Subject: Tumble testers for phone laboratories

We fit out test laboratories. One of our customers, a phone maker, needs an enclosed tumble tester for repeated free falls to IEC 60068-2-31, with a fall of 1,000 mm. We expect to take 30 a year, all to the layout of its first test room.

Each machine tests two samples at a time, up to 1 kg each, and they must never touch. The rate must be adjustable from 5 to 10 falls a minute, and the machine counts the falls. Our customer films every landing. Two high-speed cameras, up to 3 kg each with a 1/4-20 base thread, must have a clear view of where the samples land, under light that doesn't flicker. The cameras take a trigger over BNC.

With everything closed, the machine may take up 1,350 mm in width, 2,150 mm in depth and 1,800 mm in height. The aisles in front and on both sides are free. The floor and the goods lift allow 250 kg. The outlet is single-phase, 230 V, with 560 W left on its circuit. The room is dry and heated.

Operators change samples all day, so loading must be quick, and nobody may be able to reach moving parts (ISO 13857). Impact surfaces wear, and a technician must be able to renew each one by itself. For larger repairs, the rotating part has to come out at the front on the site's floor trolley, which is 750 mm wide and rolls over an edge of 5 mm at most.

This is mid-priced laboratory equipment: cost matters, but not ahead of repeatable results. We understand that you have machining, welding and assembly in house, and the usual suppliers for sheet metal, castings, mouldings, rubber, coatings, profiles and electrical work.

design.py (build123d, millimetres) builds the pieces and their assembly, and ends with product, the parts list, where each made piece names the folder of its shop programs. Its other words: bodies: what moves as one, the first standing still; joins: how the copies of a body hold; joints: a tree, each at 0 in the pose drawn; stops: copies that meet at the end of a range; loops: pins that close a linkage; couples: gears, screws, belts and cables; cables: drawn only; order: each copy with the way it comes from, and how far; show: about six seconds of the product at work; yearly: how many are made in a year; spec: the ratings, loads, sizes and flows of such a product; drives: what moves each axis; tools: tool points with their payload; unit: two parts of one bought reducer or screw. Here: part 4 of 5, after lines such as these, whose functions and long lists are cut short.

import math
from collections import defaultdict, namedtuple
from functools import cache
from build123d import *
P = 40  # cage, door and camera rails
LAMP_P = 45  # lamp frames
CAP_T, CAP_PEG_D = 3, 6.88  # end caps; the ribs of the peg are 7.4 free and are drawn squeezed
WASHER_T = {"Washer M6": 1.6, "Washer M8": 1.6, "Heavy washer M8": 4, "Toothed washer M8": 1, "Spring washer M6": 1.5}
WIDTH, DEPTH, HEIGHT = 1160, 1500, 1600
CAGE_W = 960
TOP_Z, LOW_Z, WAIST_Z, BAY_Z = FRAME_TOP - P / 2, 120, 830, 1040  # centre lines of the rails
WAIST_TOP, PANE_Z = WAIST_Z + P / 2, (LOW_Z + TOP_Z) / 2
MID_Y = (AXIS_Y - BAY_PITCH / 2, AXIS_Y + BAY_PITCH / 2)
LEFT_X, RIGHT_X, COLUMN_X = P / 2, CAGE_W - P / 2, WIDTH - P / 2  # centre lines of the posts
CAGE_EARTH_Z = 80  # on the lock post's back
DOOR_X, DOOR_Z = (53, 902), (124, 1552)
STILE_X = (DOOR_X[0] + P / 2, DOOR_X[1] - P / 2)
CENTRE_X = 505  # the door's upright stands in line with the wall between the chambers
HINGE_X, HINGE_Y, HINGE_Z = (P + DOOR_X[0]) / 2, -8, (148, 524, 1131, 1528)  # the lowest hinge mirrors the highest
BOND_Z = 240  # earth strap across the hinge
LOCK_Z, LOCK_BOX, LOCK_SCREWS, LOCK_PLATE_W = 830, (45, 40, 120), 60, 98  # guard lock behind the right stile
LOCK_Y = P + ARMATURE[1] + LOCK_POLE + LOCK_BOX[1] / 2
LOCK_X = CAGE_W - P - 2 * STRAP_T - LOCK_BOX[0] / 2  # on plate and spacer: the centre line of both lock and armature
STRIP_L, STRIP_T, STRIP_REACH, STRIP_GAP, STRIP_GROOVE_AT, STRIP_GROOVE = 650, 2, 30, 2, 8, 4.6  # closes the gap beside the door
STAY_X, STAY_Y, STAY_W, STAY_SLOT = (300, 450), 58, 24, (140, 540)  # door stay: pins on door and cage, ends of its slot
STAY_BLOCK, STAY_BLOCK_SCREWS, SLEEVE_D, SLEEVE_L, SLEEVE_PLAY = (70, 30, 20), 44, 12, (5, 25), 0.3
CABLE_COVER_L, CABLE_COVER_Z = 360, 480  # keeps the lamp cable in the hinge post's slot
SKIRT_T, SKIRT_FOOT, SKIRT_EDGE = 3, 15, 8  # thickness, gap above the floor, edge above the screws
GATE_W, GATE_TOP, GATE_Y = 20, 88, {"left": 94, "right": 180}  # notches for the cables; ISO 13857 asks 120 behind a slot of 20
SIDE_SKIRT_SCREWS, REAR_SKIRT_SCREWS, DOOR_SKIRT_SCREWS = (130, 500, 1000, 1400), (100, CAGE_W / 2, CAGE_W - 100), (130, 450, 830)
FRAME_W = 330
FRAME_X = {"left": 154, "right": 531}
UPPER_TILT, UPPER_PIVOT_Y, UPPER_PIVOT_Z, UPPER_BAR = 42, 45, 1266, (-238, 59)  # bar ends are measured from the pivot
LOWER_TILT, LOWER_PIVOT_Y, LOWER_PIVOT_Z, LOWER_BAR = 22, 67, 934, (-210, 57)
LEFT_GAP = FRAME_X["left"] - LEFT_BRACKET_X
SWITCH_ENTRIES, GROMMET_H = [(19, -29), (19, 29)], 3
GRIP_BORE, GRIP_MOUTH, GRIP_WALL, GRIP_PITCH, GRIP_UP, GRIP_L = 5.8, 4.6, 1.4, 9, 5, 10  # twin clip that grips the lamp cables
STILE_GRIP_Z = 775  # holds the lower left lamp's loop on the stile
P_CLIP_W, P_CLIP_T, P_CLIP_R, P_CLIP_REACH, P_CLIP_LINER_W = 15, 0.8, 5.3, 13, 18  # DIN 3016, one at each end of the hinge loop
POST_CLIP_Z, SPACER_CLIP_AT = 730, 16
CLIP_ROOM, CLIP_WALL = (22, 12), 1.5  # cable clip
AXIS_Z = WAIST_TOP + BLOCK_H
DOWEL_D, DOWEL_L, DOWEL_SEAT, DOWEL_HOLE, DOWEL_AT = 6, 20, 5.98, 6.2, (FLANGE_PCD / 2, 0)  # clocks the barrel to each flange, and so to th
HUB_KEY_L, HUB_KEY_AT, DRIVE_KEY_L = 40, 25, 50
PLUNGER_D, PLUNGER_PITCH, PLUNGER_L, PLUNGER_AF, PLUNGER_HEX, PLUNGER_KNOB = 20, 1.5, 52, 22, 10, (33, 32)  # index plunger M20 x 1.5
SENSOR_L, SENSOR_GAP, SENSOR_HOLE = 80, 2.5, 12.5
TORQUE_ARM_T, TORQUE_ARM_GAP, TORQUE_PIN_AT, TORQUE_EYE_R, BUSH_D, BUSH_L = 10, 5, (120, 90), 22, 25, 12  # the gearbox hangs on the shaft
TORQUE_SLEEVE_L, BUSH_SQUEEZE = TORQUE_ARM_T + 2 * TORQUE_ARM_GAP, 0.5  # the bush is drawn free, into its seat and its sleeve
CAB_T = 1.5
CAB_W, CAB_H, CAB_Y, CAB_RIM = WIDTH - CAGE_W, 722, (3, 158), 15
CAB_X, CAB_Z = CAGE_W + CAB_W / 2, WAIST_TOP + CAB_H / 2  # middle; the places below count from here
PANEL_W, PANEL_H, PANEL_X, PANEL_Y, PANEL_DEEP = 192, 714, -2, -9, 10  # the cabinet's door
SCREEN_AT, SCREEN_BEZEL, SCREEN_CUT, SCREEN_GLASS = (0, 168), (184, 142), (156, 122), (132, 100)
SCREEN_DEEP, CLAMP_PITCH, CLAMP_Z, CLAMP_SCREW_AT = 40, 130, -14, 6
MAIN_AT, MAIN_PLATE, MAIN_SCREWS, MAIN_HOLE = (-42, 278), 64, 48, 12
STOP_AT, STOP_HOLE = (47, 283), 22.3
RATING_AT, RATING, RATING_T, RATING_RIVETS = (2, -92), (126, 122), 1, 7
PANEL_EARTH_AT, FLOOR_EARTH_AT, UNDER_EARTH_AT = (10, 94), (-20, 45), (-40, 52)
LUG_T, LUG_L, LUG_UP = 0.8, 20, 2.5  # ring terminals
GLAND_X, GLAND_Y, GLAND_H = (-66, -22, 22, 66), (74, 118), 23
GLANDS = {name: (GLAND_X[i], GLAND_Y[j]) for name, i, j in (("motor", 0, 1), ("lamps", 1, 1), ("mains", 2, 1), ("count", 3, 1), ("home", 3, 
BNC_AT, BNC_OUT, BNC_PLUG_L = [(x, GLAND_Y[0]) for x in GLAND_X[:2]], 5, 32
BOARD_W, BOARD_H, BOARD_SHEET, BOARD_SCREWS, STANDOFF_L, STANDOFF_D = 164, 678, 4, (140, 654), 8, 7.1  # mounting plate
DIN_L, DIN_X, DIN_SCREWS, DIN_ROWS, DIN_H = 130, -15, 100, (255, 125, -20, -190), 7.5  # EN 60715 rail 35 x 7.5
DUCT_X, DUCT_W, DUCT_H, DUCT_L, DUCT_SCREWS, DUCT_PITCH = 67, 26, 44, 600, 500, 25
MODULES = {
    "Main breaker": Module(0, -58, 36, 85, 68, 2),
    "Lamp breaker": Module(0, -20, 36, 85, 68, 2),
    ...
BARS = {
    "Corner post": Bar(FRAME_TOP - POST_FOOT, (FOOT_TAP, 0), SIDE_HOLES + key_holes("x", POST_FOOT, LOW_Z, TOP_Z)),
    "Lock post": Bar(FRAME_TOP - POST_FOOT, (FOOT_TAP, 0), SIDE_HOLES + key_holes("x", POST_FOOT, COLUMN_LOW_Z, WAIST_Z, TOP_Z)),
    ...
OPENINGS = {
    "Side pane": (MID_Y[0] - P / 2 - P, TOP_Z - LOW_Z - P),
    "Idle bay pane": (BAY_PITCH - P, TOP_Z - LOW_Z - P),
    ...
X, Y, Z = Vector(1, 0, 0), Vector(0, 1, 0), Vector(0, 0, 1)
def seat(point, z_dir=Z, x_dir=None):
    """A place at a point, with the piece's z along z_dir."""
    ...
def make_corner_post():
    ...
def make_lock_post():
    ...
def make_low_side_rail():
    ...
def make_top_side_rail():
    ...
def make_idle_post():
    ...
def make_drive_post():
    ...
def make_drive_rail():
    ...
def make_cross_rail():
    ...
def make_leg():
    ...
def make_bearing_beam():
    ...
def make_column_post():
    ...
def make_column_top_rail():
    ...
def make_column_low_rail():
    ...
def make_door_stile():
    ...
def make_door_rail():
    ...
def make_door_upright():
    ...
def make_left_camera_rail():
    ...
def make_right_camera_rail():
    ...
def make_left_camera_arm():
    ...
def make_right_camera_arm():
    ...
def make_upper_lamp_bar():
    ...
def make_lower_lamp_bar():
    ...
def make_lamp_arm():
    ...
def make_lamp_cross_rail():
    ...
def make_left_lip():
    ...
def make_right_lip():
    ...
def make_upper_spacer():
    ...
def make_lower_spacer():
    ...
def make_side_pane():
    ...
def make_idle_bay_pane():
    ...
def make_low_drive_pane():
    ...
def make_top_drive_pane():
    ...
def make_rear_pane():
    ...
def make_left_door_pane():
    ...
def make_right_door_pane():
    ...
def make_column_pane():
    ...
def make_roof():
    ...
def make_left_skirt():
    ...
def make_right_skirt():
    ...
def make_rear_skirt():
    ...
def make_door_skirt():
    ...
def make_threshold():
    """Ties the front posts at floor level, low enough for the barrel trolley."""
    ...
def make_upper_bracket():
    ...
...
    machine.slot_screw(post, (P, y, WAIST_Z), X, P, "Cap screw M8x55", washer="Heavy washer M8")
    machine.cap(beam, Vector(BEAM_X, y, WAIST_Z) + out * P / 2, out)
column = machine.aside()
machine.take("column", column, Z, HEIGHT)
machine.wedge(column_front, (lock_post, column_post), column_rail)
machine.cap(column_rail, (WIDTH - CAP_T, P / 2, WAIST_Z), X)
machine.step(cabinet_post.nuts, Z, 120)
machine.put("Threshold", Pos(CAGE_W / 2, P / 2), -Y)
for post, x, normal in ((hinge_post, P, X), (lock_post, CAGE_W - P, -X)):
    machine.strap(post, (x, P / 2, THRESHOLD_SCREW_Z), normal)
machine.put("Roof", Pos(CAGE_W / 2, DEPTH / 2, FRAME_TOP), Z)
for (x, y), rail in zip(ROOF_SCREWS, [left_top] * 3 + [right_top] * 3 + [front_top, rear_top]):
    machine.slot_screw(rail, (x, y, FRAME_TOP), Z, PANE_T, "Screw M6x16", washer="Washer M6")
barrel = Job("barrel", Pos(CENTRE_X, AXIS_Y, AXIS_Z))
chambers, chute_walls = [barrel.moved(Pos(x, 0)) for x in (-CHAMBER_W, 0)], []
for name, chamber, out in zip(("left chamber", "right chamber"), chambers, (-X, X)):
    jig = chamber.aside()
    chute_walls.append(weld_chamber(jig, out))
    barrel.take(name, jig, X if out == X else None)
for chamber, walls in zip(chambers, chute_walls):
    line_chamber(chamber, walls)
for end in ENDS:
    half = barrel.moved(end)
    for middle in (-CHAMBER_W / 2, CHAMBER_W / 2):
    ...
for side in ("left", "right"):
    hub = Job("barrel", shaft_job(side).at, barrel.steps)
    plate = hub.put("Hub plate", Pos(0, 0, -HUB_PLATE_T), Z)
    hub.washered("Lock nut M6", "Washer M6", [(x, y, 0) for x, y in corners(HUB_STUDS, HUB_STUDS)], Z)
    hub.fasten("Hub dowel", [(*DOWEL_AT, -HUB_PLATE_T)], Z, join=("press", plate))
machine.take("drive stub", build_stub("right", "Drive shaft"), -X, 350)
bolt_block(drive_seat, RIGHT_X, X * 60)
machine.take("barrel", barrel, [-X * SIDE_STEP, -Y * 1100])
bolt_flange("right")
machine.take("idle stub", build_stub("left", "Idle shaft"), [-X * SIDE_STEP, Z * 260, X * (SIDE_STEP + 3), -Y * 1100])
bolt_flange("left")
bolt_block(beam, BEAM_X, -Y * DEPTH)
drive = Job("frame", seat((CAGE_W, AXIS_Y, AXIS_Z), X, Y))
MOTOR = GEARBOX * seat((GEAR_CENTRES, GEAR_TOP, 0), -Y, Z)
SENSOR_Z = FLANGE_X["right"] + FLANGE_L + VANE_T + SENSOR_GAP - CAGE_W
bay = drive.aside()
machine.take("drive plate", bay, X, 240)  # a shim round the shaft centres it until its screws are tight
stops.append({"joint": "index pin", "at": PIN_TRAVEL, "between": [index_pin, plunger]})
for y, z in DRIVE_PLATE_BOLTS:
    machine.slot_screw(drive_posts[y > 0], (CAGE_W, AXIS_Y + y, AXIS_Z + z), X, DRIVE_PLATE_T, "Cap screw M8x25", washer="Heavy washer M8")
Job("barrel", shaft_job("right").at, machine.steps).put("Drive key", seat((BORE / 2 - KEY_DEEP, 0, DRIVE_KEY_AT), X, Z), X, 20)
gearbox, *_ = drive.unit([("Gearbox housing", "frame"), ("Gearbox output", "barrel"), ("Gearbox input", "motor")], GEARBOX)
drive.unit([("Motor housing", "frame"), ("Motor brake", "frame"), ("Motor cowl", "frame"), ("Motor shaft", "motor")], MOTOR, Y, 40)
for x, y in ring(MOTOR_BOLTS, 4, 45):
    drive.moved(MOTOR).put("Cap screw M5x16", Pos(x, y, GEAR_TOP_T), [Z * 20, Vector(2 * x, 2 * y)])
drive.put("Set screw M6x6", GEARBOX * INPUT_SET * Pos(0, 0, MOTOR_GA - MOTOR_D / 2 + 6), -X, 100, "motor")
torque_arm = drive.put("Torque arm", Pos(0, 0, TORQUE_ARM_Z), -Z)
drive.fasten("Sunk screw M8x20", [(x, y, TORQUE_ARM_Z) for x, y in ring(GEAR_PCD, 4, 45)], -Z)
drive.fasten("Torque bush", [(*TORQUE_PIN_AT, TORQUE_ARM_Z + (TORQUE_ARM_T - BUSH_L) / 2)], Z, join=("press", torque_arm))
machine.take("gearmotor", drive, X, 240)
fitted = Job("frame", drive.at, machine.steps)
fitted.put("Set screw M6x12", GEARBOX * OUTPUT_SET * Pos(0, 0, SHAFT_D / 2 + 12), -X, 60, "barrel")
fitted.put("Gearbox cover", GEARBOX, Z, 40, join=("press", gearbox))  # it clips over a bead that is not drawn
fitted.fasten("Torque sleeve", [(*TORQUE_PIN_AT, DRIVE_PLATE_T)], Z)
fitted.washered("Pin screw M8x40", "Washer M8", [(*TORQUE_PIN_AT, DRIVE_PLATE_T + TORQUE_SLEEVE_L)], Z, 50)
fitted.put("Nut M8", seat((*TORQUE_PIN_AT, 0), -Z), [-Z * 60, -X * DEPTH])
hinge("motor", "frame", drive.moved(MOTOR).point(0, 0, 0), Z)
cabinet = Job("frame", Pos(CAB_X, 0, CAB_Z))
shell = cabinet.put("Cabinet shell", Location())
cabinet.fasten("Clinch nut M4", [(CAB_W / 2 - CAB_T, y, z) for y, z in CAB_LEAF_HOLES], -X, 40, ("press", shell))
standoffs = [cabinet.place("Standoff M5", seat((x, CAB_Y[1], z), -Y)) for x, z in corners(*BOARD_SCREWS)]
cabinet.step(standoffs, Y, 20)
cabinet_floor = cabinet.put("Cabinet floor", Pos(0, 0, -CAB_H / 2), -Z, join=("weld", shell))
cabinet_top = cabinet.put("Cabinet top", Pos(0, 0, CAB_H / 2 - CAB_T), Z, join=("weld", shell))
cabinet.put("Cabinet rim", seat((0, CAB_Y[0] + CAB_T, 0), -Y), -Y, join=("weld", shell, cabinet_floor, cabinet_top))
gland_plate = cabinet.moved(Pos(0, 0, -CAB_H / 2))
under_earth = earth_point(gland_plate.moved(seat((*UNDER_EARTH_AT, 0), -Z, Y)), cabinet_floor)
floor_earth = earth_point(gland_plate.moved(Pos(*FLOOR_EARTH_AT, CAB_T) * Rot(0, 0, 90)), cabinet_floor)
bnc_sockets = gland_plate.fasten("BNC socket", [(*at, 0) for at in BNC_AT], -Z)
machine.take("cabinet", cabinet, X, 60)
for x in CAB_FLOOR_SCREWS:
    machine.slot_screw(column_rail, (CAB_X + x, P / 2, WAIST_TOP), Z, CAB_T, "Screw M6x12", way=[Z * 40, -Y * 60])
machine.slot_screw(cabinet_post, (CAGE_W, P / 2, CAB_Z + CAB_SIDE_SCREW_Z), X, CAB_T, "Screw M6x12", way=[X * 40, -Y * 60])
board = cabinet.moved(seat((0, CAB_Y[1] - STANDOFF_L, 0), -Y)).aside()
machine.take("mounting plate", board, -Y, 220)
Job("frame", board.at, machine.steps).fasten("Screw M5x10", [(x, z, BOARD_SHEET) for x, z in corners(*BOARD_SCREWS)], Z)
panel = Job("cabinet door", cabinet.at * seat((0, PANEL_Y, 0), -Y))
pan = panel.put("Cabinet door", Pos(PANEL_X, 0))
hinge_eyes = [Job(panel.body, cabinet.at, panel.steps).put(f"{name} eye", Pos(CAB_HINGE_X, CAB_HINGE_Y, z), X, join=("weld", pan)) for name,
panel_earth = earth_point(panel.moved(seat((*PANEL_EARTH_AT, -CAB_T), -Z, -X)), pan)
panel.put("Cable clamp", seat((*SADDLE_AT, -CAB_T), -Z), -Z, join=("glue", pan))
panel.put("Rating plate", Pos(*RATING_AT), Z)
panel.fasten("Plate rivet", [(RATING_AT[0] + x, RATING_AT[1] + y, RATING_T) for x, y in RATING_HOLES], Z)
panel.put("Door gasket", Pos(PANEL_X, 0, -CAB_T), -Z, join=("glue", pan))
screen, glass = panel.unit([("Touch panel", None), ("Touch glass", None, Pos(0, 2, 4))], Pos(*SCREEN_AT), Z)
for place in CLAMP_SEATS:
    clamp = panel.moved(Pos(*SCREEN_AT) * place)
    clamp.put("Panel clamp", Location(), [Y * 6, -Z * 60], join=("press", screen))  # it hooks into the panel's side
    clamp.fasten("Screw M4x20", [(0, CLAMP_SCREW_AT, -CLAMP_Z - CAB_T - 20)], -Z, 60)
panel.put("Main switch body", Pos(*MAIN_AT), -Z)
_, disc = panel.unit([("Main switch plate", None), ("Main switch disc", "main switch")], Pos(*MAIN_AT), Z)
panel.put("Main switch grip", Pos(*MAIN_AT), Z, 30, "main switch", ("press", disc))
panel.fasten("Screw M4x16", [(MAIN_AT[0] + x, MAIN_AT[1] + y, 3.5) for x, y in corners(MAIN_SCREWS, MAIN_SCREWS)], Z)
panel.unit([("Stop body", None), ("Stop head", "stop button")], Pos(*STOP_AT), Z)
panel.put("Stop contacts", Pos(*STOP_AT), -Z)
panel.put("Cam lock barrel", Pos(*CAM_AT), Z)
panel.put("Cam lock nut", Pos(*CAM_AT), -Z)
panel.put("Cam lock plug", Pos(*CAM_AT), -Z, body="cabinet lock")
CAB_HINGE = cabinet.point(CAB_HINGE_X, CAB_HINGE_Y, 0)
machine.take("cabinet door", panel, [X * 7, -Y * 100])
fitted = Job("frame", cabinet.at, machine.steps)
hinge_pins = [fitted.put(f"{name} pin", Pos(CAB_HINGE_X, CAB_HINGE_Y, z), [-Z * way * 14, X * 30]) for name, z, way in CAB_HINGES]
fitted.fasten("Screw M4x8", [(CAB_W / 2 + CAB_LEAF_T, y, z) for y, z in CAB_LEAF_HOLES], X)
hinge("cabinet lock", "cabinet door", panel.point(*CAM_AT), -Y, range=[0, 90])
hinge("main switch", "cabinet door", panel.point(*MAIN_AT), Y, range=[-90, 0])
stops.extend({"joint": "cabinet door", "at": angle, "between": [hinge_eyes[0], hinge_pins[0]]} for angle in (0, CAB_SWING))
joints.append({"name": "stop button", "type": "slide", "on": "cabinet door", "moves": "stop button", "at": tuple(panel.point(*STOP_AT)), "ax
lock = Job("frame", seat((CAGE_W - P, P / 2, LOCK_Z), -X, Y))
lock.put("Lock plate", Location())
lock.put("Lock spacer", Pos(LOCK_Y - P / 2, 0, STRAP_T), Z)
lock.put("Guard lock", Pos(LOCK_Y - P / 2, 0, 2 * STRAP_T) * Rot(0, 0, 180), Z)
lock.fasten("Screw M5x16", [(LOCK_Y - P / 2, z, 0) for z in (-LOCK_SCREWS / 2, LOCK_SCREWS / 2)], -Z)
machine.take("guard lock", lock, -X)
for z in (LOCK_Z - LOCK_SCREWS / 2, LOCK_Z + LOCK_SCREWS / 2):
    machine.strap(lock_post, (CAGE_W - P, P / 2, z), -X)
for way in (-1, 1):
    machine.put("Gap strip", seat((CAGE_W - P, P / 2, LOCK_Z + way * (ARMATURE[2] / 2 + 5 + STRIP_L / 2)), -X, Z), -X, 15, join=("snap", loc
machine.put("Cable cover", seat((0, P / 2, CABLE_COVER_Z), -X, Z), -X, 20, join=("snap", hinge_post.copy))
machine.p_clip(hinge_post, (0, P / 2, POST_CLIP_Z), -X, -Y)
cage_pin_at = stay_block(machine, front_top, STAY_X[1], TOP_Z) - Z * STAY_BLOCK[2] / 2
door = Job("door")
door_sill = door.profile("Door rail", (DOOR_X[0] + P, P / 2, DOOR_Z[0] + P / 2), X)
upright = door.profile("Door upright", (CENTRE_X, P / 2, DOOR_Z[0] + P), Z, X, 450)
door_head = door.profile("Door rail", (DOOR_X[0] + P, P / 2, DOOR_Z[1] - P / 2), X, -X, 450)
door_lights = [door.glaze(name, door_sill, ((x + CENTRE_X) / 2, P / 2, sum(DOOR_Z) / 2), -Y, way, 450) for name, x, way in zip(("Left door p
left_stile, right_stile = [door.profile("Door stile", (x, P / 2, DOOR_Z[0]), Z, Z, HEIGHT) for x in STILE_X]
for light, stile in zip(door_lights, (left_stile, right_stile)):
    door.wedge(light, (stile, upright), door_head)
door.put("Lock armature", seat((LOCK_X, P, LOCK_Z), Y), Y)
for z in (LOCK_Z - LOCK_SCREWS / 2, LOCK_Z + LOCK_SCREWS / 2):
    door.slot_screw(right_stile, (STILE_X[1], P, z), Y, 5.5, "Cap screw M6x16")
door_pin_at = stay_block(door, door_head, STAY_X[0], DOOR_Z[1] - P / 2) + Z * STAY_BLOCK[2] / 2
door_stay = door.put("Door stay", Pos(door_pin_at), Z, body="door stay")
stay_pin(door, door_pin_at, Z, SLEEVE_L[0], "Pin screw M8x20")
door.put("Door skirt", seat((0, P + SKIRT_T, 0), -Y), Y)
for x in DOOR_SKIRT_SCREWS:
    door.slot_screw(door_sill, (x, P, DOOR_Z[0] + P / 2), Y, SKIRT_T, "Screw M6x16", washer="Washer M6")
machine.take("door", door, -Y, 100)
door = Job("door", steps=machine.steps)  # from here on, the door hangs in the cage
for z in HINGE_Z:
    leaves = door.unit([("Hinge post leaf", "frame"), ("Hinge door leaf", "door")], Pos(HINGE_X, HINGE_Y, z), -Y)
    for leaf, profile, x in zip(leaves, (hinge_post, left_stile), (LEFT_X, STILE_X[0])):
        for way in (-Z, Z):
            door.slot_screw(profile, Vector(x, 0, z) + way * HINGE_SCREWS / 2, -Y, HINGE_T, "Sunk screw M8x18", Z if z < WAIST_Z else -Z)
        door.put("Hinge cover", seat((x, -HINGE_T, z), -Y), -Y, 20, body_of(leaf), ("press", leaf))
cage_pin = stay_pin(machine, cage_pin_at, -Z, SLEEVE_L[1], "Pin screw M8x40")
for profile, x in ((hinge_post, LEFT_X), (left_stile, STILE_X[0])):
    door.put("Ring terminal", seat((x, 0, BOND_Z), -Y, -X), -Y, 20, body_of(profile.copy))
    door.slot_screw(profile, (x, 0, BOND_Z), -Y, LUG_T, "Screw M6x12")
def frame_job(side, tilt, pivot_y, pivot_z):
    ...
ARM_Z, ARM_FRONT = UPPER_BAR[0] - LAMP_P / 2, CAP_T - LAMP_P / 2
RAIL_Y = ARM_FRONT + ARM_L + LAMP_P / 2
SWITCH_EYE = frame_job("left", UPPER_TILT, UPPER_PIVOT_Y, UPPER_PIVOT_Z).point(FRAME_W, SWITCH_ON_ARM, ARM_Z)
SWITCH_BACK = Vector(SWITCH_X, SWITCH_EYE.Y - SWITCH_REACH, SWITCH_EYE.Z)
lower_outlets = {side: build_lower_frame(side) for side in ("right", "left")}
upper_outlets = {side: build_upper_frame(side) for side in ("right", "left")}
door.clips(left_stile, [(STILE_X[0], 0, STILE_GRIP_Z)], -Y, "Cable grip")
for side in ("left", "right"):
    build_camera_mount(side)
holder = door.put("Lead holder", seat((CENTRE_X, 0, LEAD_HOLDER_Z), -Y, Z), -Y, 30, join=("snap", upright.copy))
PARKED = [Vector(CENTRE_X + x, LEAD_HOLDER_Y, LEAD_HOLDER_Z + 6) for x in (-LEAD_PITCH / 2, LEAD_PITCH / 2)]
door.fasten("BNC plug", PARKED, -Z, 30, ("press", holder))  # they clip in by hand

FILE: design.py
for (x, y), socket in zip(BNC_AT, bnc_sockets):
    machine.fasten("BNC plug", [(CAB_X + x, y, WAIST_TOP - BNC_OUT)], -Z, join=("press", socket))  # a bayonet

# The guard lock's magnet holds the door shut. The door opens until the cage's pin meets the end of the stay's slot.
DOOR_PIN, CAGE_PIN = [Vector(x - HINGE_X, STAY_Y - HINGE_Y) for x in STAY_X]
STAY_SPAN = STAY_SLOT[1] + SLEEVE_PLAY / 2
DOOR_SWING = DOOR_PIN.get_angle(CAGE_PIN) + math.degrees(math.acos((DOOR_PIN.length**2 + CAGE_PIN.length**2 - STAY_SPAN**2) / (2 * DOOR_PIN.length * CAGE_PIN.length)))
hinge("door", "frame", (HINGE_X, HINGE_Y, HINGE_Z[0]), -Z, range=[0, DOOR_SWING])
hinge("door stay", "door", door_pin_at, Z)  # it turns only as the door leads it
stay_loop = {"between": ["door stay", "frame"], "type": "slot", "at": (STAY_X[1], STAY_Y, door_pin_at.Z), "axis": tuple(Z), "along": tuple(X)}
stops.append({"joint": "door", "at": 0, "between": ["Lock armature-1", "Guard lock-1"]})
stops.append({"joint": "door", "at": DOOR_SWING, "between": [door_stay, cage_pin]})

# ================================================================ cables
# Supply rails
#   mains, 100 to 240 V, 560 W (5.6 A at 100 V): plug > cord 3 x 1.5 mm2 > terminal row > main switch (both poles) > main breaker C10
#   drive, mains, 250 W: main breaker > filter > contactor > inverter
#   lamps, mains, 240 W: lamp breaker C4 > terminal row > lamp cable > double switch > four lamps in a chain, a rocker for each pair
#   24 V, 2.5 A (1.6 A used): control fuse 2 A > power supply > controller and safety relay
#   earth: cord > terminal row > floor stud, cabinet door stud, motor and lamps; stud under the floor > lock post > threshold > hinge post > strap > door
# Loads and signals
#   motor, in delta, 3 x 230 V, 1.1 A, 1.7 A peak: inverter output, screened cable 4 x 1 + 2 x 0.5 mm2
#   brake, 24 V 0.62 A, shut by springs: third pole of the contactor > brake relay of the inverter > the pair in the motor cable
#   inverter: speed from the controller by RS-485, safe torque off from the safety relay; it cools itself, without a fan
#   contactor coil, 24 V 0.13 A: safety relay
#   stop button, two channels: safety relay inputs, which drop safe torque off and the contactor, and with it the brake
#   guard lock, 24 V 0.25 A, two channels: safety relay, M12 cable; the controller frees it at standstill; without power it lets go, and the brake stops the barrel through the clutch in 0.3 s
#   reset and unlock: touch panel > controller > safety relay
#   count and home switches, 24 V 10 mA: controller inputs, M12 cables
#   touch panel, 24 V 0.3 A: controller, supply and data in one lead
#   camera triggers: controller outputs > BNC sockets > two coaxial leads, parked on the door's upright until cameras are fitted
cables = []

GREY, BLACK, BLUE, BROWN, EARTH = "#8d8d96 rubber", "black rubber", "#2848a8 rubber", "#6a4028 rubber", "#86b030 rubber"
WIRE_D, SENSOR_D, COAX_D, LAMP_D, POWER_D = 4, 4.5, 5, 6, 8


def run(body, radius, *path):
    """Points and directions along straight runs whose corners are rounded, as far as their neighbours leave room."""
    path = [Vector(p) for p in path]
    ways = [(b - a).normalized() for a, b in zip(path, path[1:])]
    turns = [0, *[math.tan(math.radians(a.get_angle(b)) / 2) for a, b in zip(ways, ways[1:])], 0]
    room = [(b - a).length / max(s + t, 0.001) for a, b, s, t in zip(path, path[1:], turns, turns[1:])]
    points = [(path[0], ways[0])]
    for k in range(1, len(path) - 1):
        reach = turns[k] * min(radius, room[k - 1], room[k])
        points += [(path[k] - ways[k - 1] * reach, ways[k - 1]), (path[k] + ways[k] * reach, ways[k])]
    points.append((path[-1], ways[-1]))
    return [[body, tuple(p), tuple(way)] for k, (p, way) in enumerate(points) if k == 0 or (p - points[k - 1][0]).length > 0.01]


def cable(d, finish, *runs):
    """Between two runs the cable hangs free."""
    cables.append({"d": d, "finish": finish, "through": [point for points in runs for point in points]})


def level(point, z):
    return Vector(point.X, point.Y, z)


def beside(point, x):
    return Vector(x, point.Y, point.Z)


# ---------------------------------------------------------------- inside the cabinet; each lead keeps its own depth
TOP, BOTTOM, WIRE_R = 1, -1, 3.25 * WIRE_D
OVER_DUCT, GAP_1, GAP_2, GAP_3, OVER_TERMINALS, UNDER_TERMINALS = [CAB_Z + DUCT_PITCH * k for k in (13, 8, 2, -4, -6, -11)]
INNER_LANE, OUTER_LANE = CAB_X + DUCT_X + 4, CAB_X + DUCT_X + 9
LOOM_X = [CAB_X + x for x in (PANEL_EARTH_AT[0], 31, 36, 41, 46)]  # the slack loop to the cabinet's door
LOOM_Y = [(42, 4), (37, 31), (32, 26), (27, 21), (22, 16)]  # of each lead, in the cabinet and on its door
LOOM_Z, LOOM_BOW = (UNDER_TERMINALS, CAB_Z + 30), Vector(12, 0, 8)
BEHIND_SCREEN, PLATE_Y = PANEL_Y + SCREEN_DEEP + 5, CAB_Y[1] - STANDOFF_L - BOARD_SHEET
OVER_GLANDS = PLATE_Y - GLAND_Y[1]


def terminal(name, end, x, depth):
    """depth: before the mounting plate."""
    unit = MODULES[name]
    return Vector(CAB_X + unit.x + x, PLATE_Y - depth, CAB_Z + DIN_ROWS[unit.row] + end * unit.h / 2)


def to_duct(start, gap, lane=INNER_LANE):
    return [start, level(start, gap), Vector(lane, start.Y, gap)]


def ducted(finish, start, start_gap, end, end_gap):
    cable(WIRE_D, finish, run("frame", WIRE_R, *to_duct(start, start_gap), *reversed(to_duct(end, end_gap))))


def linked(finish, start, gap, end):
    cable(WIRE_D, finish, run("frame", WIRE_R, start, level(start, gap), level(end, gap), end))


def to_panel(finish, start, gap, lane, k, *on_door):
    """Down the duct, forward, and up to the door in a slack bow; k is the lead's place in the loom."""
    foot, head = [Vector(LOOM_X[k], y, z) for y, z in zip(LOOM_Y[k], LOOM_Z)]
    low = [(lane, start.Y, foot.Z), (foot.X, start.Y, foot.Z), foot, foot + LOOM_BOW.rotate(Axis.Z, 180)]
    cable(WIRE_D, finish, run("frame", WIRE_R, *to_duct(start, gap, lane), *low), run("cabinet door", WIRE_R, head - LOOM_BOW, head, *on_door))


def up_the_panel(k, under, end):
    """Behind the touch panel, to the underside of a switch."""
    return [(LOOM_X[k], LOOM_Y[k][1], LOOM_Z[1] + 25), (LOOM_X[k], BEHIND_SCREEN, CAB_Z + SCREEN_AT[1] - 72), (LOOM_X[k], BEHIND_SCREEN, under), level(end, under + 50), end]


MAIN_POLES = [panel.point(MAIN_AT[0] + x, MAIN_AT[1] - 29, PANEL_Y - BEHIND_SCREEN) for x in (-8, 8)]
STOP_POLES = panel.point(STOP_AT[0] - 5, STOP_AT[1] - 19, PANEL_Y - BEHIND_SCREEN + 1)
SCREEN_PLUG = panel.point(LOOM_X[4] - CAB_X, SCREEN_AT[1] - (SCREEN_CUT[1] - 1) / 2, PANEL_Y - LOOM_Y[4][1])
to_panel(EARTH, terminal("Terminal row", TOP, -20, 11), OVER_TERMINALS, INNER_LANE, 0, (LOOM_X[0], LOOM_Y[0][1], LOOM_Z[1] + 14), panel_earth - Z * 6, panel_earth)
to_panel(BROWN, terminal("Terminal row", TOP, 0, 16), OVER_TERMINALS, INNER_LANE, 1, *up_the_panel(1, CAB_Z + 150, MAIN_POLES[0]))
to_panel(BROWN, terminal("Main breaker", TOP, 0, 21), OVER_DUCT, OUTER_LANE, 2, *up_the_panel(2, CAB_Z + 170, MAIN_POLES[1]))
to_panel(BLUE, terminal("Safety relay", TOP, 0, 26), GAP_1, OUTER_LANE, 3, *up_the_panel(3, CAB_Z + 190, STOP_POLES))
to_panel(BLUE, terminal("Controller", TOP, 30, 41), GAP_1, OUTER_LANE, 4, SCREEN_PLUG)
linked(BROWN, terminal("Main breaker", BOTTOM, 5, 50), GAP_1 - 2, terminal("Lamp breaker", BOTTOM, -6, 50))
linked(BROWN, terminal("Lamp breaker", BOTTOM, 5, 46), GAP_1 - 2, terminal("Control fuse", BOTTOM, 2, 46))
ducted(BROWN, terminal("Main breaker", BOTTOM, -8, 16), GAP_1, terminal("Mains filter", TOP, 0, 16), GAP_2)
ducted(BROWN, terminal("Lamp breaker", TOP, 0, 31), OVER_DUCT, terminal("Terminal row", TOP, 10, 31), OVER_TERMINALS)
ducted(BROWN, terminal("Control fuse", TOP, 0, 36), OVER_DUCT, terminal("Power supply", BOTTOM, 0, 36), GAP_3)
linked(BROWN, terminal("Mains filter", BOTTOM, 0, 42), GAP_3 + 20, terminal("Contactor", BOTTOM, 0, 42))
ducted(BROWN, terminal("Contactor", TOP, -10, 11), GAP_2, terminal("Inverter", TOP, -20, 11), GAP_3)
ducted(BLUE, terminal("Safety relay", BOTTOM, 0, 21), GAP_2, terminal("Inverter", TOP, 10, 21), GAP_3)
ducted(BLUE, terminal("Controller", BOTTOM, 40, 26), GAP_2, terminal("Inverter", TOP, 20, 26), GAP_3)
linked(BLUE, terminal("Contactor", BOTTOM, -12, 31), GAP_3, terminal("Inverter", TOP, 28, 31))
linked(BLUE, terminal("Controller", TOP, 42, 56), GAP_1 - 2, terminal("Safety relay", TOP, 6, 56))
linked(BLUE, terminal("Power supply", TOP, 10, 64), GAP_2, terminal("Safety relay", BOTTOM, -7, 64))
cable(WIRE_D, BLUE, run("frame", WIRE_R, terminal("Power supply", TOP, 0, 40), terminal("Controller", BOTTOM, -31, 40)))
cable(WIRE_D, BLUE, run("frame", WIRE_R, terminal("Safety relay", BOTTOM, 0, 42), terminal("Contactor", TOP, 9, 42)))
earth_rail = terminal("Terminal row", BOTTOM, 18, 11)
cable(WIRE_D, EARTH, run("frame", WIRE_R, earth_rail, level(earth_rail, UNDER_TERMINALS + 40), (earth_rail.X, PLATE_Y - 4, UNDER_TERMINALS + 20), (earth_rail.X, PLATE_Y - 4, floor_earth.Z + 35), (earth_rail.X, floor_earth.Y, floor_earth.Z + 35), (earth_rail.X, floor_earth.Y, floor_earth.Z), floor_earth))
for (x, y), depth in zip(BNC_AT, (57, 52)):
    socket, output, wall = Vector(CAB_X + x, y, WAIST_TOP + 10), terminal("Controller", BOTTOM, -42, depth), CAGE_W + 10
    cable(2.5, BLACK, run("frame", 10, socket, level(socket, socket.Z + 20), (wall, output.Y, socket.Z + 70), (wall, output.Y, GAP_2), level(output, GAP_2), output))

# ---------------------------------------------------------------- from the cabinet to the mains, the drive and the lock
gland = {name: Vector(CAB_X + x, y, WAIST_TOP) for name, (x, y) in GLANDS.items()}
CLIP_OUT, UNDER_RAIL = CLIP_WALL + CLIP_ROOM[1] / 2, LOW_Z - 55
DRIVE_CLIP = Vector(CAGE_W, MID_Y[0], 700)
PLUG_AT_Y = DEPTH - 200
machine.clips(drive_posts[0], [DRIVE_CLIP], X)
machine.put("Mains plug", seat((gland["mains"].X, PLUG_AT_Y, 18.5), Y), Y, 100)
cord = gland["mains"]
cable(POWER_D, BLACK, run("frame", 80, terminal("Terminal row", BOTTOM, 1, OVER_GLANDS), level(cord, POWER_D / 2), (cord.X, PLUG_AT_Y - 150, POWER_D / 2), (cord.X, PLUG_AT_Y - 50, 18.5), (cord.X, PLUG_AT_Y, 18.5)))


def through_drive_clip(name, y, sag):
    """From under a gland, in a sag, up through the clip on the drive post."""
    clip = DRIVE_CLIP + (CLIP_OUT, y, 0)
    return [level(gland[name], sag), level(clip, sag), level(clip, clip.Z + 30)]


def up_to(name, end, x):
    """From a terminal down the front of the duct to its gland."""
    return [end, level(end, GAP_2), Vector(x, end.Y, GAP_2), (x, end.Y, UNDER_TERMINALS + 100), level(gland[name], UNDER_TERMINALS + 30)]


motor_box = drive.moved(MOTOR).point(MOTOR_ENTRY)
cable(POWER_D, GREY, run("frame", 50, terminal("Inverter", BOTTOM, GLAND_X[0] - MODULES["Inverter"].x, OVER_GLANDS), *through_drive_clip("motor", -6, 600),
                         (CAGE_W + 35, MID_Y[0] - 6, WAIST_Z - 20), (CAGE_W + 35, MID_Y[0] - 6, AXIS_Z + 60), level(motor_box, motor_box.Z - 60), motor_box))
for name, (y, _), x, depth, side, sag in (("count", SENSOR_AT[0], 10, 52, 7, 540), ("home", SENSOR_AT[1], 20, 57, 2, 570)):
    plug = drive.point(y, 0, SENSOR_Z + SENSOR_L + SENSOR_PLUG_L)
    bend = plug + X * 22
    inside = up_to(name, terminal("Controller", BOTTOM, x, depth), INNER_LANE)
    if name == "count":
        inside[-2:] = [level(inside[2], UNDER_TERMINALS - 10), level(gland[name], WAIST_TOP + 25)]
    cable(SENSOR_D, BLACK, run("frame", 22, *inside, *through_drive_clip(name, side, sag), level(bend, WAIST_Z - 40), bend, plug))
lock_plug = lock.point(LOCK_Y - P / 2, LOCK_BOX[2] / 2 + 22, CAGE_W - P - LOCK_X)
groove = Vector(CAGE_W - P - STRIP_GROOVE_AT, P + STRIP_GAP + STRIP_T + STRIP_GROOVE / 2)
cable(SENSOR_D, BLACK, run("frame", 22, *up_to("lock", terminal("Safety relay", BOTTOM, 6, 66), INNER_LANE), level(gland["lock"], UNDER_RAIL - 15),
                           level(groove, UNDER_RAIL - 15), level(groove, lock_plug.Z - 130), level(groove + Y * 12, lock_plug.Z - 90), lock_plug - Z * 35, lock_plug))
cage_earth = Vector(RIGHT_X + LUG_L, P + LUG_UP, CAGE_EARTH_Z)
cable(WIRE_D, EARTH, run("frame", WIRE_R, under_earth, under_earth - X * 25, cage_earth + X * 15, cage_earth))

# ---------------------------------------------------------------- round the back of the cage to the door, so that the trolley's way stays clear
SIDE_CLIPS, REAR_CLIPS, DOOR_CLIPS = (400, 850, 1300), (200, CAGE_W - 200), (200, 400)
SPARE_R, SPARE_ASIDE = 35, 3  # each camera lead makes a spare turn through the last clip; let out, it reaches 750, and the farther camera is 635 away
machine.clips(right_low, [(CAGE_W - P, y, LOW_Z) for y in SIDE_CLIPS], -X)
machine.clips(rear_low, [(x, DEPTH - P, LOW_Z) for x in REAR_CLIPS], -Y)
machine.clips(left_low, [(P, y, LOW_Z) for y in SIDE_CLIPS], X)
# The skirts go on over the cables, which lie in their notches.
for name, rail, place, out, points in (
    ("Left skirt", left_low, seat((-SKIRT_T, 0, 0), X), -X, [(0, y, LOW_Z) for y in SIDE_SKIRT_SCREWS]),
    ("Right skirt", right_low, seat((CAGE_W, 0, 0), X), X, [(CAGE_W, y, LOW_Z) for y in SIDE_SKIRT_SCREWS]),
    ("Rear skirt", rear_low, seat((0, DEPTH + SKIRT_T, 0), -Y), Y, [(x, DEPTH, LOW_Z) for x in REAR_SKIRT_SCREWS]),
):
    machine.put(name, place, out)
    for point in points:
        machine.slot_screw(rail, point, out, SKIRT_T, "Screw M6x16", washer="Washer M6")
door.clips(door_sill, [(x, 0, DOOR_Z[0] + P / 2) for x in DOOR_CLIPS], -Y)
cable(WIRE_D, EARTH, [["frame", (LEFT_X, -LUG_UP, BOND_Z + LUG_L), (0, -0.3, 1)], ["door", (STILE_X[0], -LUG_UP, BOND_Z + LUG_L), (0, 0.3, -1)]])


def round_the_back(start, lift, out):
    """lift: the cable's place in the clips; out: where it leaves under the left rail."""
    right, left, rear, low, high = CAGE_W - P - CLIP_OUT, P + CLIP_OUT, DEPTH - P - CLIP_OUT, UNDER_RAIL + lift, LOW_Z + lift
    return [level(start, low), (start.X, GATE_Y["right"], low), (right, GATE_Y["right"], low), (right, 220, low), (right, 330, high), (right, rear, high), (left, rear, high), (left, 330, high), (left, 220, low), (left, 130, low), (out, 80, low)]


for (x, y), parked, lift, bulge in zip(BNC_AT, PARKED, (0, -7), (-20, -7)):
    plug, tail, sill = Vector(CAB_X + x, y, WAIST_TOP - BNC_OUT - BNC_PLUG_L), parked - Z * BNC_PLUG_L, Vector(parked.X - 12, -CLIP_OUT, DOOR_Z[0] + P / 2 + lift + 3.5)
    fixed = run("frame", 40, plug, *round_the_back(plug, lift, -20), (-20, -10, UNDER_RAIL + lift))
    r = SPARE_R - lift
    spare = [Vector(DOOR_CLIPS[-1] + way * r, sill.Y + way * SPARE_ASIDE, sill.Z + up * r) for way, up in ((1, 0), (1, 2), (-1, 2), (-1, 0))]
    cable(COAX_D, BLACK, fixed, run("door", 60, beside(spare[0], DOOR_CLIPS[0] - 50), *spare, beside(spare[-1], sill.X), level(sill, 240), (sill.X, -P - 10, 330), (parked.X + bulge, -P - 12, 490), tail - Z * 16, tail))

# ---------------------------------------------------------------- lamps: the cable rises in the hinge post's slot and crosses to the door in a loop between two screwed clips
# On the door every cable runs from grip to grip on the profiles, clear of the trays' edges.
LAMP_R = 3.5 * LAMP_D
lamp_terminal, POST_SLOT, GAP_X = terminal("Terminal row", BOTTOM, -19, OVER_GLANDS), Vector(6, P / 2), CENTRE_X - 12
switch_in, switch_out = [SWITCH_BACK + (x, GROMMET_H, z) for x, z in SWITCH_ENTRIES]
upper_left, upper_right, lower_left, lower_right = upper_outlets["left"], upper_outlets["right"], lower_outlets["left"], lower_outlets["right"]
lower_frame = frame_job("left", LOWER_TILT, LOWER_PIVOT_Y, LOWER_PIVOT_Z)
post_clip = Vector(-P_CLIP_R, P / 2 - P_CLIP_REACH, POST_CLIP_Z)
spacer_clip = lower_frame.point(SPACER_CLIP_AT - LEFT_GAP, -P_CLIP_REACH, -LAMP_P / 2 - P_CLIP_R)
stile_grip = Vector(STILE_X[0] + GRIP_PITCH / 2, -GRIP_UP, STILE_GRIP_Z)


def along_rail(side, face, lane, *stations):
    """Places in one seat of the grips on a lamp cross rail's face, toward Y or Z; the stations count from the frame's left face."""
    offset = face * (LAMP_P / 2 + GRIP_UP) + (Y + Z - face) * lane * GRIP_PITCH / 2
    return [frame_job(side, UPPER_TILT, UPPER_PIVOT_Y, UPPER_PIVOT_Z).point(Vector(x, RAIL_Y, ARM_Z) + offset) for x in stations]


def along_bar(*stations):
    """The same on the lower left frame's right bar."""
    return [lower_frame.point(FRAME_W + GRIP_UP, -GRIP_PITCH / 2, z) for z in stations]


feed = run("frame", 30, lamp_terminal, level(lamp_terminal, UNDER_TERMINALS + 10), level(gland["lamps"], WAIST_TOP + 30), *round_the_back(gland["lamps"], 7, -20),
           (-10, P / 2, UNDER_RAIL + 7), (-10, P / 2, 200), level(POST_SLOT, 280), level(POST_SLOT, POST_CLIP_Z - 68), (-8, P / 2, POST_CLIP_Z - 42), post_clip - Z * 18, post_clip + Z * 20, post_clip + (3, -14, 44))
cable(LAMP_D, GREY, feed, run("door", LAMP_R, spacer_clip - X * 10, spacer_clip + X * 24, (150, -122, 880), *along_rail("left", Y, 1, 12, FRAME_W + 20),
                              (CENTRE_X, -135, 880), (CENTRE_X, -190, 908), switch_in + Y * 35, switch_in))
cable(LAMP_D, GREY, run("door", 40, switch_out, switch_out + Y * 30, *along_rail("left", Z, -1, switch_out.X - FRAME_X["left"], 20), (95, -85, 1045), beside(upper_left[0], 104), upper_left[0]))
cable(LAMP_D, GREY, run("door", 40, upper_left[1], beside(upper_left[1], 112), (108, -78, 1032), *along_rail("left", Z, 1, 22, FRAME_W - 8), *along_rail("right", Z, -1, -15, 90),
                        (610, -72, 1030), (GAP_X, -85, 1090), beside(upper_right[1], GAP_X - 4), upper_right[1]))
cable(LAMP_D, GREY, run("door", 40, upper_right[0], beside(upper_right[0], GAP_X - 5), (GAP_X - 3, -64, 1085), (610, -60, 1022), *along_rail("right", Z, 1, 90, 0),
                        (CENTRE_X, -60, 975), (GAP_X + 4, -40, 870), beside(lower_right[0], GAP_X - 4), lower_right[0]))
cable(LAMP_D, GREY, run("door", LAMP_R, lower_right[1], beside(lower_right[1], GAP_X), (GAP_X, -90, 710), *along_bar(-185, -45), (GAP_X, -115, 890), *along_rail("left", Y, -1, FRAME_W + 5, 25),
                        (145, -138, 888), (108, -62, 826), stile_grip + Z * 17, stile_grip - Z * 35, beside(lower_left[0], 105), lower_left[0]))

# ================================================================ materials, finishes and the names of bought units
PROFILE_ALLOY, ANODISED = "aluminium 6063-T6", "anodised aluminium"  # the slotted profiles come anodised, and their cut ends stay bare
WHITE_COAT, CABINET_COAT, TRAY_COAT, GREY_COAT, HINGE_COAT, BLACK_COAT = "#eef0f6 paint", "#d2d0d0 paint", "#9c9ca2 paint", "#a9a9b0 paint", "#55565e paint", "black paint"
DOOR_HINGE = "profile hinge 89 x 48 for slot 8, zinc, 750 N"
LID_HINGE = "friction hinge (torque hinge) 56 x 54, offset 5.5, 0.8 N m, for M4, stainless"
LID_CATCH = "turn catch, grip 5.5, ramped wing 22, quarter turn with a sprung detent at each stop"
CABINET_HINGE = "lift-off cabinet hinge 10 x 34 with a stop at 130 degrees"
LAMP = "flicker-free LED lamp 100-240 V 60 W, 12 degree beam, with inlet and link outlet"
LAMP_SWITCH = "surface double rocker switch 250 V 10 A, insulating box with two cord grips"
P_CLIP = "rubber-lined cable clamp DIN 3016, for a cable of 6, band 15, M6"
CAMERA_HEAD = "geared camera head, three self-locking worm axes, 3/8-16 base, quick-release plate, 5 kg"
PILLOW_BLOCK = "cast pillow block with insert ball bearing 205, bore 25, centre height 36.5, bolt centres 105, 14 kN"
GEAR_UNIT = "helical-worm gearbox size 50, 180:1, 110 N m, hollow shaft 25 with slip clutch set to 50 N m, input IEC 63 B14"
MOTOR_UNIT = "IEC induction motor 63 B14, 0.18 kW, 1350 rpm, 230/400 V, with spring brake 2 N m, 24 V 15 W"
INDEX_PLUNGER = "index plunger M20 x 1.5, long body 52, hardened pin 12, travel 12, with rest position, 1800 N across"
TOUCH_PANEL = "colour touch panel 5.7 inch, 24 V 7 W"
MAIN_SWITCH = "main switch 2-pole 20 A 250 V, 0-1, plate 64 x 64"
STOP_BUTTON = "emergency stop button 22 mm, 32 mm head, yellow collar, twist release, 2 NC"
CAM_LOCK = "cam lock 19 x 13, ramped steel cam 46 x 3"
GLAND = "nylon cable gland M16 x 1.5 with locknut, clamps 4 to 10 mm"
BNC_SOCKET = "BNC panel socket, 50 ohm"


def made(name, material, finish):
    return {"folder": name.lower().replace(" ", "_"), "material": material, "finish": finish}


def bought(name, material, finish, grams, threads=()):
    return {"bought": name, "material": material, "finish": finish, "grams": grams, **({"threads": threads} if threads else {})}


def thread(male, d, pitch, start, end):
    return [{"male": male, "d": d, "pitch": pitch, "from": tuple(start), "to": tuple(end)}]


def tapped(d, mouths, run):
    return [t for mouth in mouths for t in thread(False, d, PITCH[d], mouth, Vector(mouth) + run)]


def placed(name, piece):
    return [place * piece for place in places[name]]


if __name__ == "__main__":
    assembly = Compound(children=[
        *placed("Corner post", make_corner_post()),  # Corner post
        *placed("Lock post", make_lock_post()),  # Lock post
        *placed("Low side rail", make_low_side_rail()),  # Low side rail
        *placed("Top side rail", make_top_side_rail()),  # Top side rail
        *placed("Idle post", make_idle_post()),  # Idle post
        *placed("Drive post", make_drive_post()),  # Drive post
        *placed("Drive rail", make_drive_rail()),  # Drive rail
        *placed("Cross rail", make_cross_rail()),  # Cross rail
        *placed("Leg", make_leg()),  # Leg
        *placed("Bearing beam", make_bearing_beam()),  # Bearing beam
        *placed("Column post", make_column_post()),  # Column post
        *placed("Column top rail", make_column_top_rail()),  # Column top rail
        *placed("Column low rail", make_column_low_rail()),  # Column low rail
        *placed("Door stile", make_door_stile()),  # Door stile
        *placed("Door rail", make_door_rail()),  # Door rail
        *placed("Door upright", make_door_upright()),  # Door upright
        *placed("Left camera rail", make_left_camera_rail()),  # Left camera rail
        *placed("Right camera rail", make_right_camera_rail()),  # Right camera rail
        *placed("Left camera arm", make_left_camera_arm()),  # Left camera arm
        *placed("Right camera arm", make_right_camera_arm()),  # Right camera arm
        *placed("Upper lamp bar", make_upper_lamp_bar()),  # Upper lamp bar
        *placed("Lower lamp bar", make_lower_lamp_bar()),  # Lower lamp bar
        *placed("Lamp arm", make_lamp_arm()),  # Lamp arm
        *placed("Lamp cross rail", make_lamp_cross_rail()),  # Lamp cross rail
        *placed("Left lip", make_left_lip()),  # Left lip
        *placed("Right lip", make_right_lip()),  # Right lip
        *placed("Upper spacer", make_upper_spacer()),  # Upper spacer
        *placed("Lower spacer", make_lower_spacer()),  # Lower spacer
        *placed("Side pane", make_side_pane()),  # Side pane
        *placed("Idle bay pane", make_idle_bay_pane()),  # Idle bay pane
        *placed("Low drive pane", make_low_drive_pane()),  # Low drive pane
        *placed("Top drive pane", make_top_drive_pane()),  # Top drive pane
        *placed("Rear pane", make_rear_pane()),  # Rear pane
        *placed("Left door pane", make_left_door_pane()),  # Left door pane
        *placed("Right door pane", make_right_door_pane()),  # Right door pane
        *placed("Column pane", make_column_pane()),  # Column pane
        *placed("Roof", make_roof()),  # Roof
        *placed("Left skirt", make_left_skirt()),  # Left skirt
        *placed("Right skirt", make_right_skirt()),  # Right skirt
        *placed("Rear skirt", make_rear_skirt()),  # Rear skirt
        *placed("Door skirt", make_door_skirt()),  # Door skirt
        *placed("Threshold", make_threshold()),  # Threshold
        *placed("Upper bracket", make_upper_bracket()),  # Upper bracket
        *placed("Lower bracket", make_lower_bracket()),  # Lower bracket
        *placed("Spacer bracket", make_spacer_bracket()),  # Spacer bracket
        *placed("Lip stay", make_lip_stay()),  # Lip stay
        *placed("Switch bracket", make_switch_bracket()),  # Switch bracket
        *placed("Door stay", make_door_stay()),  # Door stay
        *placed("Stay block", make_stay_block()),  # Stay block
        *placed("Tray", make_tray()),  # Tray
        *placed("Tie bar", make_tie_bar()),  # Tie bar
        *placed("Spacer disc", make_spacer_disc()),  # Spacer disc
        *placed("Lock plate", make_lock_plate()),  # Lock plate
        *placed("Lock spacer", make_lock_spacer()),  # Lock spacer
        *placed("Chute wall", make_chute_wall()),  # Chute wall
        *placed("Side wall", make_side_wall()),  # Side wall
        *placed("Pocket ledge", make_pocket_ledge()),  # Pocket ledge
        *placed("Hub pad", make_hub_pad()),  # Hub pad
        *placed("Impact plate", make_impact_plate()),  # Impact plate
        *placed("Backing board", make_backing_board()),  # Backing board
        *placed("End bar", make_end_bar()),  # End bar
        *placed("Window bar", make_window_bar()),  # Window bar
        *placed("Nut block", make_nut_block()),  # Nut block

        *placed("Chute liner", make_chute_liner()),  # Chute liner
        *placed("Ramp liner", make_ramp_liner()),  # Ramp liner
        *placed("Pocket wedge", make_pocket_wedge()),  # Pocket wedge
        *placed("Lid", make_lid()),  # Lid
        *placed("Hub plate", make_hub_plate()),  # Hub plate
        *placed("Barrel flange", make_barrel_flange()),  # Barrel flange
        *placed("Idle shaft", make_idle_shaft()),  # Idle shaft
        *placed("Drive shaft", make_drive_shaft()),  # Drive shaft
        *placed("Flag", make_flag()),  # Flag
        *placed("Drive plate", make_drive_plate()),  # Drive plate
        *placed("Torque arm", make_torque_arm()),  # Torque arm
        *placed("Cabinet shell", make_cabinet_shell()),  # Cabinet shell
        *placed("Cabinet top", make_cabinet_top()),  # Cabinet top
        *placed("Cabinet floor", make_cabinet_floor()),  # Cabinet floor
        *placed("Cabinet rim", make_cabinet_rim()),  # Cabinet rim
        *placed("Cabinet door", make_cabinet_door()),  # Cabinet door
        *placed("Rating plate", make_rating_plate()),  # Rating plate
        *placed("Mounting plate", make_mounting_plate()),  # Mounting plate
        *placed("Tall gasket", gasket("Tall gasket")),  # Tall gasket
        *placed("Side gasket", gasket("Side gasket")),  # Side gasket
        *placed("Bay gasket", gasket("Bay gasket")),  # Bay gasket
        *placed("Low drive gasket", gasket("Low drive gasket")),  # Low drive gasket
        *placed("Top drive gasket", gasket("Top drive gasket")),  # Top drive gasket
        *placed("Rear gasket", gasket("Rear gasket")),  # Rear gasket
        *placed("Tall door gasket", gasket("Tall door gasket")),  # Tall door gasket
        *placed("Left door gasket", gasket("Left door gasket")),  # Left door gasket
        *placed("Right door gasket", gasket("Right door gasket")),  # Right door gasket
        *placed("Column gasket", gasket("Column gasket")),  # Column gasket
        *placed("Column rail gasket", gasket("Column rail gasket")),  # Column rail gasket
        *placed("Screw M8x16", button_screw(8, 16)),  # Screw M8x16
        *placed("Screw M8x20", button_screw(8, 20)),  # Screw M8x20
        *placed("Screw M6x12", button_screw(6, 12)),  # Screw M6x12
        *placed("Screw M6x16", button_screw(6, 16)),  # Screw M6x16
        *placed("Screw M6x50", button_screw(6, 50)),  # Screw M6x50
        *placed("Screw M5x10", button_screw(5, 10)),  # Screw M5x10
        *placed("Screw M5x16", button_screw(5, 16)),  # Screw M5x16
        *placed("Screw M4x6", button_screw(4, 6)),  # Screw M4x6
        *placed("Screw M4x8", button_screw(4, 8)),  # Screw M4x8
        *placed("Screw M4x12", button_screw(4, 12)),  # Screw M4x12
        *placed("Screw M4x16", button_screw(4, 16)),  # Screw M4x16
        *placed("Screw M4x20", button_screw(4, 20)),  # Screw M4x20
        *placed("Flag screw M6x16", button_screw(6, 16)),  # Flag screw M6x16
        *placed("Pin screw M8x20", button_screw(8, 20)),  # Pin screw M8x20
        *placed("Pin screw M8x40", button_screw(8, 40)),  # Pin screw M8x40
        *placed("Cap screw M8x25", cap_screw(8, 25)),  # Cap screw M8x25
        *placed("Cap screw M8x30", cap_screw(8, 30)),  # Cap screw M8x30
        *placed("Cap screw M8x55", cap_screw(8, 55)),  # Cap screw M8x55
        *placed("Cap screw M8x70", cap_screw(8, 70)),  # Cap screw M8x70
        *placed("Cap screw M6x16", cap_screw(6, 16)),  # Cap screw M6x16
        *placed("Cap screw M6x40", cap_screw(6, 40)),  # Cap screw M6x40
        *placed("Cap screw M5x16", cap_screw(5, 16)),  # Cap screw M5x16
        *placed("Sunk screw M8x18", sunk_screw(18)),  # Sunk screw M8x18
        *placed("Sunk screw M8x20", sunk_screw(20)),  # Sunk screw M8x20
        *placed("Set screw M6x6", set_screw(6)),  # Set screw M6x6
        *placed("Set screw M6x12", set_screw(12)),  # Set screw M6x12
        *placed("Set screw M6x16", set_screw(16)),  # Set screw M6x16
        *placed("Nut M6", hex_nut(6)),  # Nut M6
        *placed("Nut M8", hex_nut(8)),  # Nut M8
        *placed("Head stud", make_head_stud()),  # Head stud
        *placed("Lock nut M4", hex_nut(4, collar=1.8)),  # Lock nut M4
        *placed("Lock nut M6", hex_nut(6, collar=1.8)),  # Lock nut M6
        *placed("Sensor nut", hex_nut(12)),  # Sensor nut
        *placed("Plunger nut", hex_nut(PLUNGER_D)),  # Plunger nut
        *placed("Washer M6", washer(6.4, 12, WASHER_T["Washer M6"])),  # Washer M6
        *placed("Washer M8", washer(8.4, 16, WASHER_T["Washer M8"])),  # Washer M8
        *placed("Toothed washer M8", washer(8.4, 15, WASHER_T["Toothed washer M8"])),  # Toothed washer M8
        *placed("Spring washer M6", washer(6.4, 14, WASHER_T["Spring washer M6"])),  # Spring washer M6
        *placed("Stay sleeve 5", washer(8.4, SLEEVE_D, SLEEVE_L[0])),  # Stay sleeve 5
        *placed("Stay sleeve 25", washer(8.4, SLEEVE_D, SLEEVE_L[1])),  # Stay sleeve 25
        *placed("Torque sleeve", washer(8.4, SLEEVE_D, TORQUE_SLEEVE_L)),  # Torque sleeve
        *placed("Torque bush", washer(SLEEVE_D - BUSH_SQUEEZE, BUSH_D + BUSH_SQUEEZE, BUSH_L)),  # Torque bush
        *placed("Heavy washer M8", washer(8.4, 21, WASHER_T["Heavy washer M8"])),  # Heavy washer M8
        *placed("Clinch nut M6", turned((3, -0.9), (4.35, -0.9), (4.35, 0), (5.5, 0), (5.5, 4), (3, 4))),  # Clinch nut M6
        *placed("Clinch nut M4", turned((2, -0.9), (2.7, -0.9), (2.7, 0), (3.95, 0), (3.95, 2), (2, 2))),  # Clinch nut M4
        *placed("Stud M4x10", clinch_stud(4, 10)),  # Stud M4x10
        *placed("Stud M4x20", clinch_stud(4, 20)),  # Stud M4x20
        *placed("Stud M6x30", clinch_stud(6, 30)),  # Stud M6x30
        *placed("Hub dowel", dowel(DOWEL_D, DOWEL_L)),  # Hub dowel
        *placed("Standoff M5", washer(5, STANDOFF_D, STANDOFF_L)),  # Standoff M5
        *placed("Plate rivet", rivet(3, CAB_T + RATING_T)),  # Plate rivet
        *placed("Hub key", parallel_key(HUB_KEY_L)),  # Hub key
        *placed("Drive key", parallel_key(DRIVE_KEY_L)),  # Drive key
        *placed("Slot nut M8", slot_nut(8)),  # Slot nut M8
        *placed("Slot nut M6", slot_nut(6)),  # Slot nut M6
        *placed("End cap 40", end_cap(P)),  # End cap 40
        *placed("End cap 45", end_cap(LAMP_P)),  # End cap 45
        *placed("Corner bracket", make_corner_bracket()),  # Corner bracket
        *placed("Slot cover", slot_cover(CAB_W - CAP_T)),  # Slot cover
        *placed("Cable cover", slot_cover(CABLE_COVER_L)),  # Cable cover
        *placed("Gap strip", make_gap_strip()),  # Gap strip
        *placed("Lid seal", make_lid_seal()),  # Lid seal
        *placed("Lid wiper", make_lid_wiper()),  # Lid wiper
        *placed("Bumper", make_bumper()),  # Bumper
        *placed("Levelling foot", make_levelling_foot()),  # Levelling foot
        *placed("Hinge post leaf", make_hinge_post_leaf()),  # Hinge post leaf
        *placed("Hinge door leaf", make_hinge_door_leaf()),  # Hinge door leaf
        *placed("Hinge cover", make_hinge_cover()),  # Hinge cover
        *placed("Guard lock", make_guard_lock()),  # Guard lock
        *placed("Lock armature", make_lock_armature()),  # Lock armature
        *placed("Lamp housing", make_lamp_housing()),  # Lamp housing
        *placed("Lamp lens", make_lamp_lens()),  # Lamp lens
        *placed("Lamp plug", make_lamp_plug()),  # Lamp plug
        *placed("Lamp switch box", make_lamp_switch_box()),  # Lamp switch box
        *placed("Lamp switch rocker", make_lamp_switch_rocker()),  # Lamp switch rocker
        *placed("Head base", make_head_base()),  # Head base
        *placed("Head pan", make_head_pan()),  # Head pan
        *placed("Head yoke", make_head_yoke()),  # Head yoke
        *placed("Head platform", make_head_platform()),  # Head platform
        *placed("Camera plate", make_camera_plate()),  # Camera plate
        *placed("Cable clip", make_cable_clip()),  # Cable clip
        *placed("Cable grip", make_cable_grip()),  # Cable grip
        *placed("P-clip", make_p_clip()),  # P-clip
        *placed("P-clip liner", make_p_clip_liner()),  # P-clip liner
        *placed("Mains plug", make_mains_plug()),  # Mains plug
        *placed("Earth stud", make_earth_stud()),  # Earth stud
        *placed("Lead holder", make_lead_holder()),  # Lead holder
        *placed("BNC plug", make_bnc_plug()),  # BNC plug
        *placed("BNC socket", make_bnc_socket()),  # BNC socket
        *placed("BNC nut", make_bnc_nut()),  # BNC nut
        *placed("Lid wall leaf", make_lid_wall_leaf()),  # Lid wall leaf
        *placed("Lid leaf", make_lid_leaf()),  # Lid leaf
        *placed("Lid knob", make_lid_knob()),  # Lid knob
        *placed("Catch base", make_catch_base()),  # Catch base
        *placed("Catch wing", make_catch_wing()),  # Catch wing
        *placed("Pillow block", make_pillow_block()),  # Pillow block
        *placed("Bearing outer ring", make_bearing_outer_ring()),  # Bearing outer ring
        *placed("Bearing inner ring", make_bearing_inner_ring()),  # Bearing inner ring
        *placed("Gearbox housing", make_gearbox_housing()),  # Gearbox housing
        *placed("Gearbox output", make_gearbox_output()),  # Gearbox output
        *placed("Gearbox input", make_gearbox_input()),  # Gearbox input
        *placed("Gearbox cover", make_gearbox_cover()),  # Gearbox cover
        *placed("Motor housing", make_motor_housing()),  # Motor housing
        *placed("Motor brake", make_motor_brake()),  # Motor brake
        *placed("Motor cowl", make_motor_cowl()),  # Motor cowl
        *placed("Motor shaft", make_motor_shaft()),  # Motor shaft
        *placed("Proximity switch", make_proximity_switch()),  # Proximity switch
        *placed("Sensor plug", make_sensor_plug()),  # Sensor plug
        *placed("Index plunger", make_index_plunger()),  # Index plunger
        *placed("Index pin", make_index_pin()),  # Index pin
        *placed("Cabinet hinge pin", make_cabinet_hinge_pin()),  # Cabinet hinge pin
        *placed("Cabinet hinge eye", make_cabinet_hinge_eye()),  # Cabinet hinge eye
        *placed("Upper cabinet hinge pin", other_hand(make_cabinet_hinge_pin())),  # Upper cabinet hinge pin
        *placed("Upper cabinet hinge eye", other_hand(make_cabinet_hinge_eye())),  # Upper cabinet hinge eye
        *placed("Door gasket", make_door_gasket()),  # Door gasket
        *placed("Touch panel", make_touch_panel()),  # Touch panel
        *placed("Touch glass", make_touch_glass()),  # Touch glass
        *placed("Panel clamp", make_panel_clamp()),  # Panel clamp
        *placed("Main switch plate", make_main_switch_plate()),  # Main switch plate
        *placed("Main switch body", make_main_switch_body()),  # Main switch body
        *placed("Main switch disc", make_main_switch_disc()),  # Main switch disc
        *placed("Main switch grip", make_main_switch_grip()),  # Main switch grip
        *placed("Stop body", make_stop_body()),  # Stop body
        *placed("Stop head", make_stop_head()),  # Stop head
        *placed("Stop contacts", make_stop_contacts()),  # Stop contacts
        *placed("Cam lock barrel", make_cam_lock_barrel()),  # Cam lock barrel
        *placed("Cam lock plug", make_cam_lock_plug()),  # Cam lock plug
        *placed("Cam lock nut", make_cam_lock_nut()),  # Cam lock nut
        *placed("Cable gland", make_cable_gland()),  # Cable gland
        *placed("Gland nut", hex_nut(16)),  # Gland nut
        *placed("Ring terminal", make_ring_terminal()),  # Ring terminal
        *placed("Cable clamp", make_cable_clamp()),  # Cable clamp
        *placed("DIN rail", make_din_rail()),  # DIN rail
        *placed("Cable duct", make_cable_duct()),  # Cable duct
        *placed("Main breaker", rail_module("Main breaker")),  # Main breaker
        *placed("Lamp breaker", rail_module("Lamp breaker")),  # Lamp breaker
        *placed("Control fuse", rail_module("Control fuse")),  # Control fuse
        *placed("Controller", rail_module("Controller")),  # Controller
        *placed("Safety relay", rail_module("Safety relay")),  # Safety relay
        *placed("Power supply", rail_module("Power supply")),  # Power supply
        *placed("Mains filter", rail_module("Mains filter")),  # Mains filter
        *placed("Contactor", rail_module("Contactor")),  # Contactor
        *placed("Inverter", rail_module("Inverter")),  # Inverter
        *placed("Terminal row", rail_module("Terminal row")),  # Terminal row
    ])

product = {
    "name": "Tumble tester with camera lighting",
    "yearly": 30,
    "pieces": {
        **{name: made(name, PROFILE_ALLOY, ANODISED) for name in BARS},
        **{name: made(name, "PC", "#e6e6f0 plastic" if name == "Column pane" else "clear") for name in OPENINGS},
        "Roof": made("Roof", "PC", "clear"),
        "Left skirt": made("Left skirt", "PC", "clear"),
        "Right skirt": made("Right skirt", "PC", "clear"),
        "Rear skirt": made("Rear skirt", "PC", "clear"),
        "Door skirt": made("Door skirt", "PC", "clear"),
        "Threshold": made("Threshold", "mild steel S235", "zinc steel"),
        "Upper bracket": made("Upper bracket", "mild steel S235", BLACK_COAT),
        "Lower bracket": made("Lower bracket", "mild steel S235", GREY_COAT),
        "Spacer bracket": made("Spacer bracket", "mild steel S235", GREY_COAT),
        "Lip stay": made("Lip stay", "mild steel S235", GREY_COAT),
        "Switch bracket": made("Switch bracket", "mild steel S235", "zinc steel"),
        "Door stay": made("Door stay", "structural steel S355", "zinc steel"),
        "Stay block": made("Stay block", PROFILE_ALLOY, ANODISED),
        "Tray": made("Tray", "aluminium 5052-H32", TRAY_COAT),
        "Tie bar": made("Tie bar", PROFILE_ALLOY, ANODISED),
        "Spacer disc": made("Spacer disc", "aluminium 6061-T6", "black anodised aluminium"),
        "Lock plate": made("Lock plate", "structural steel S355", "zinc steel"),
        "Lock spacer": made("Lock spacer", "structural steel S355", "zinc steel"),
        "Chute wall": made("Chute wall", "steel DC01", WHITE_COAT),
        "Side wall": made("Side wall", "steel DC01", WHITE_COAT),
        "Pocket ledge": made("Pocket ledge", "mild steel S235", WHITE_COAT),
        "Hub pad": made("Hub pad", "mild steel S235", WHITE_COAT),
        "Impact plate": made("Impact plate", "mild steel S235", "zinc steel"),
        "Backing board": made("Backing board", "plywood", "beech"),
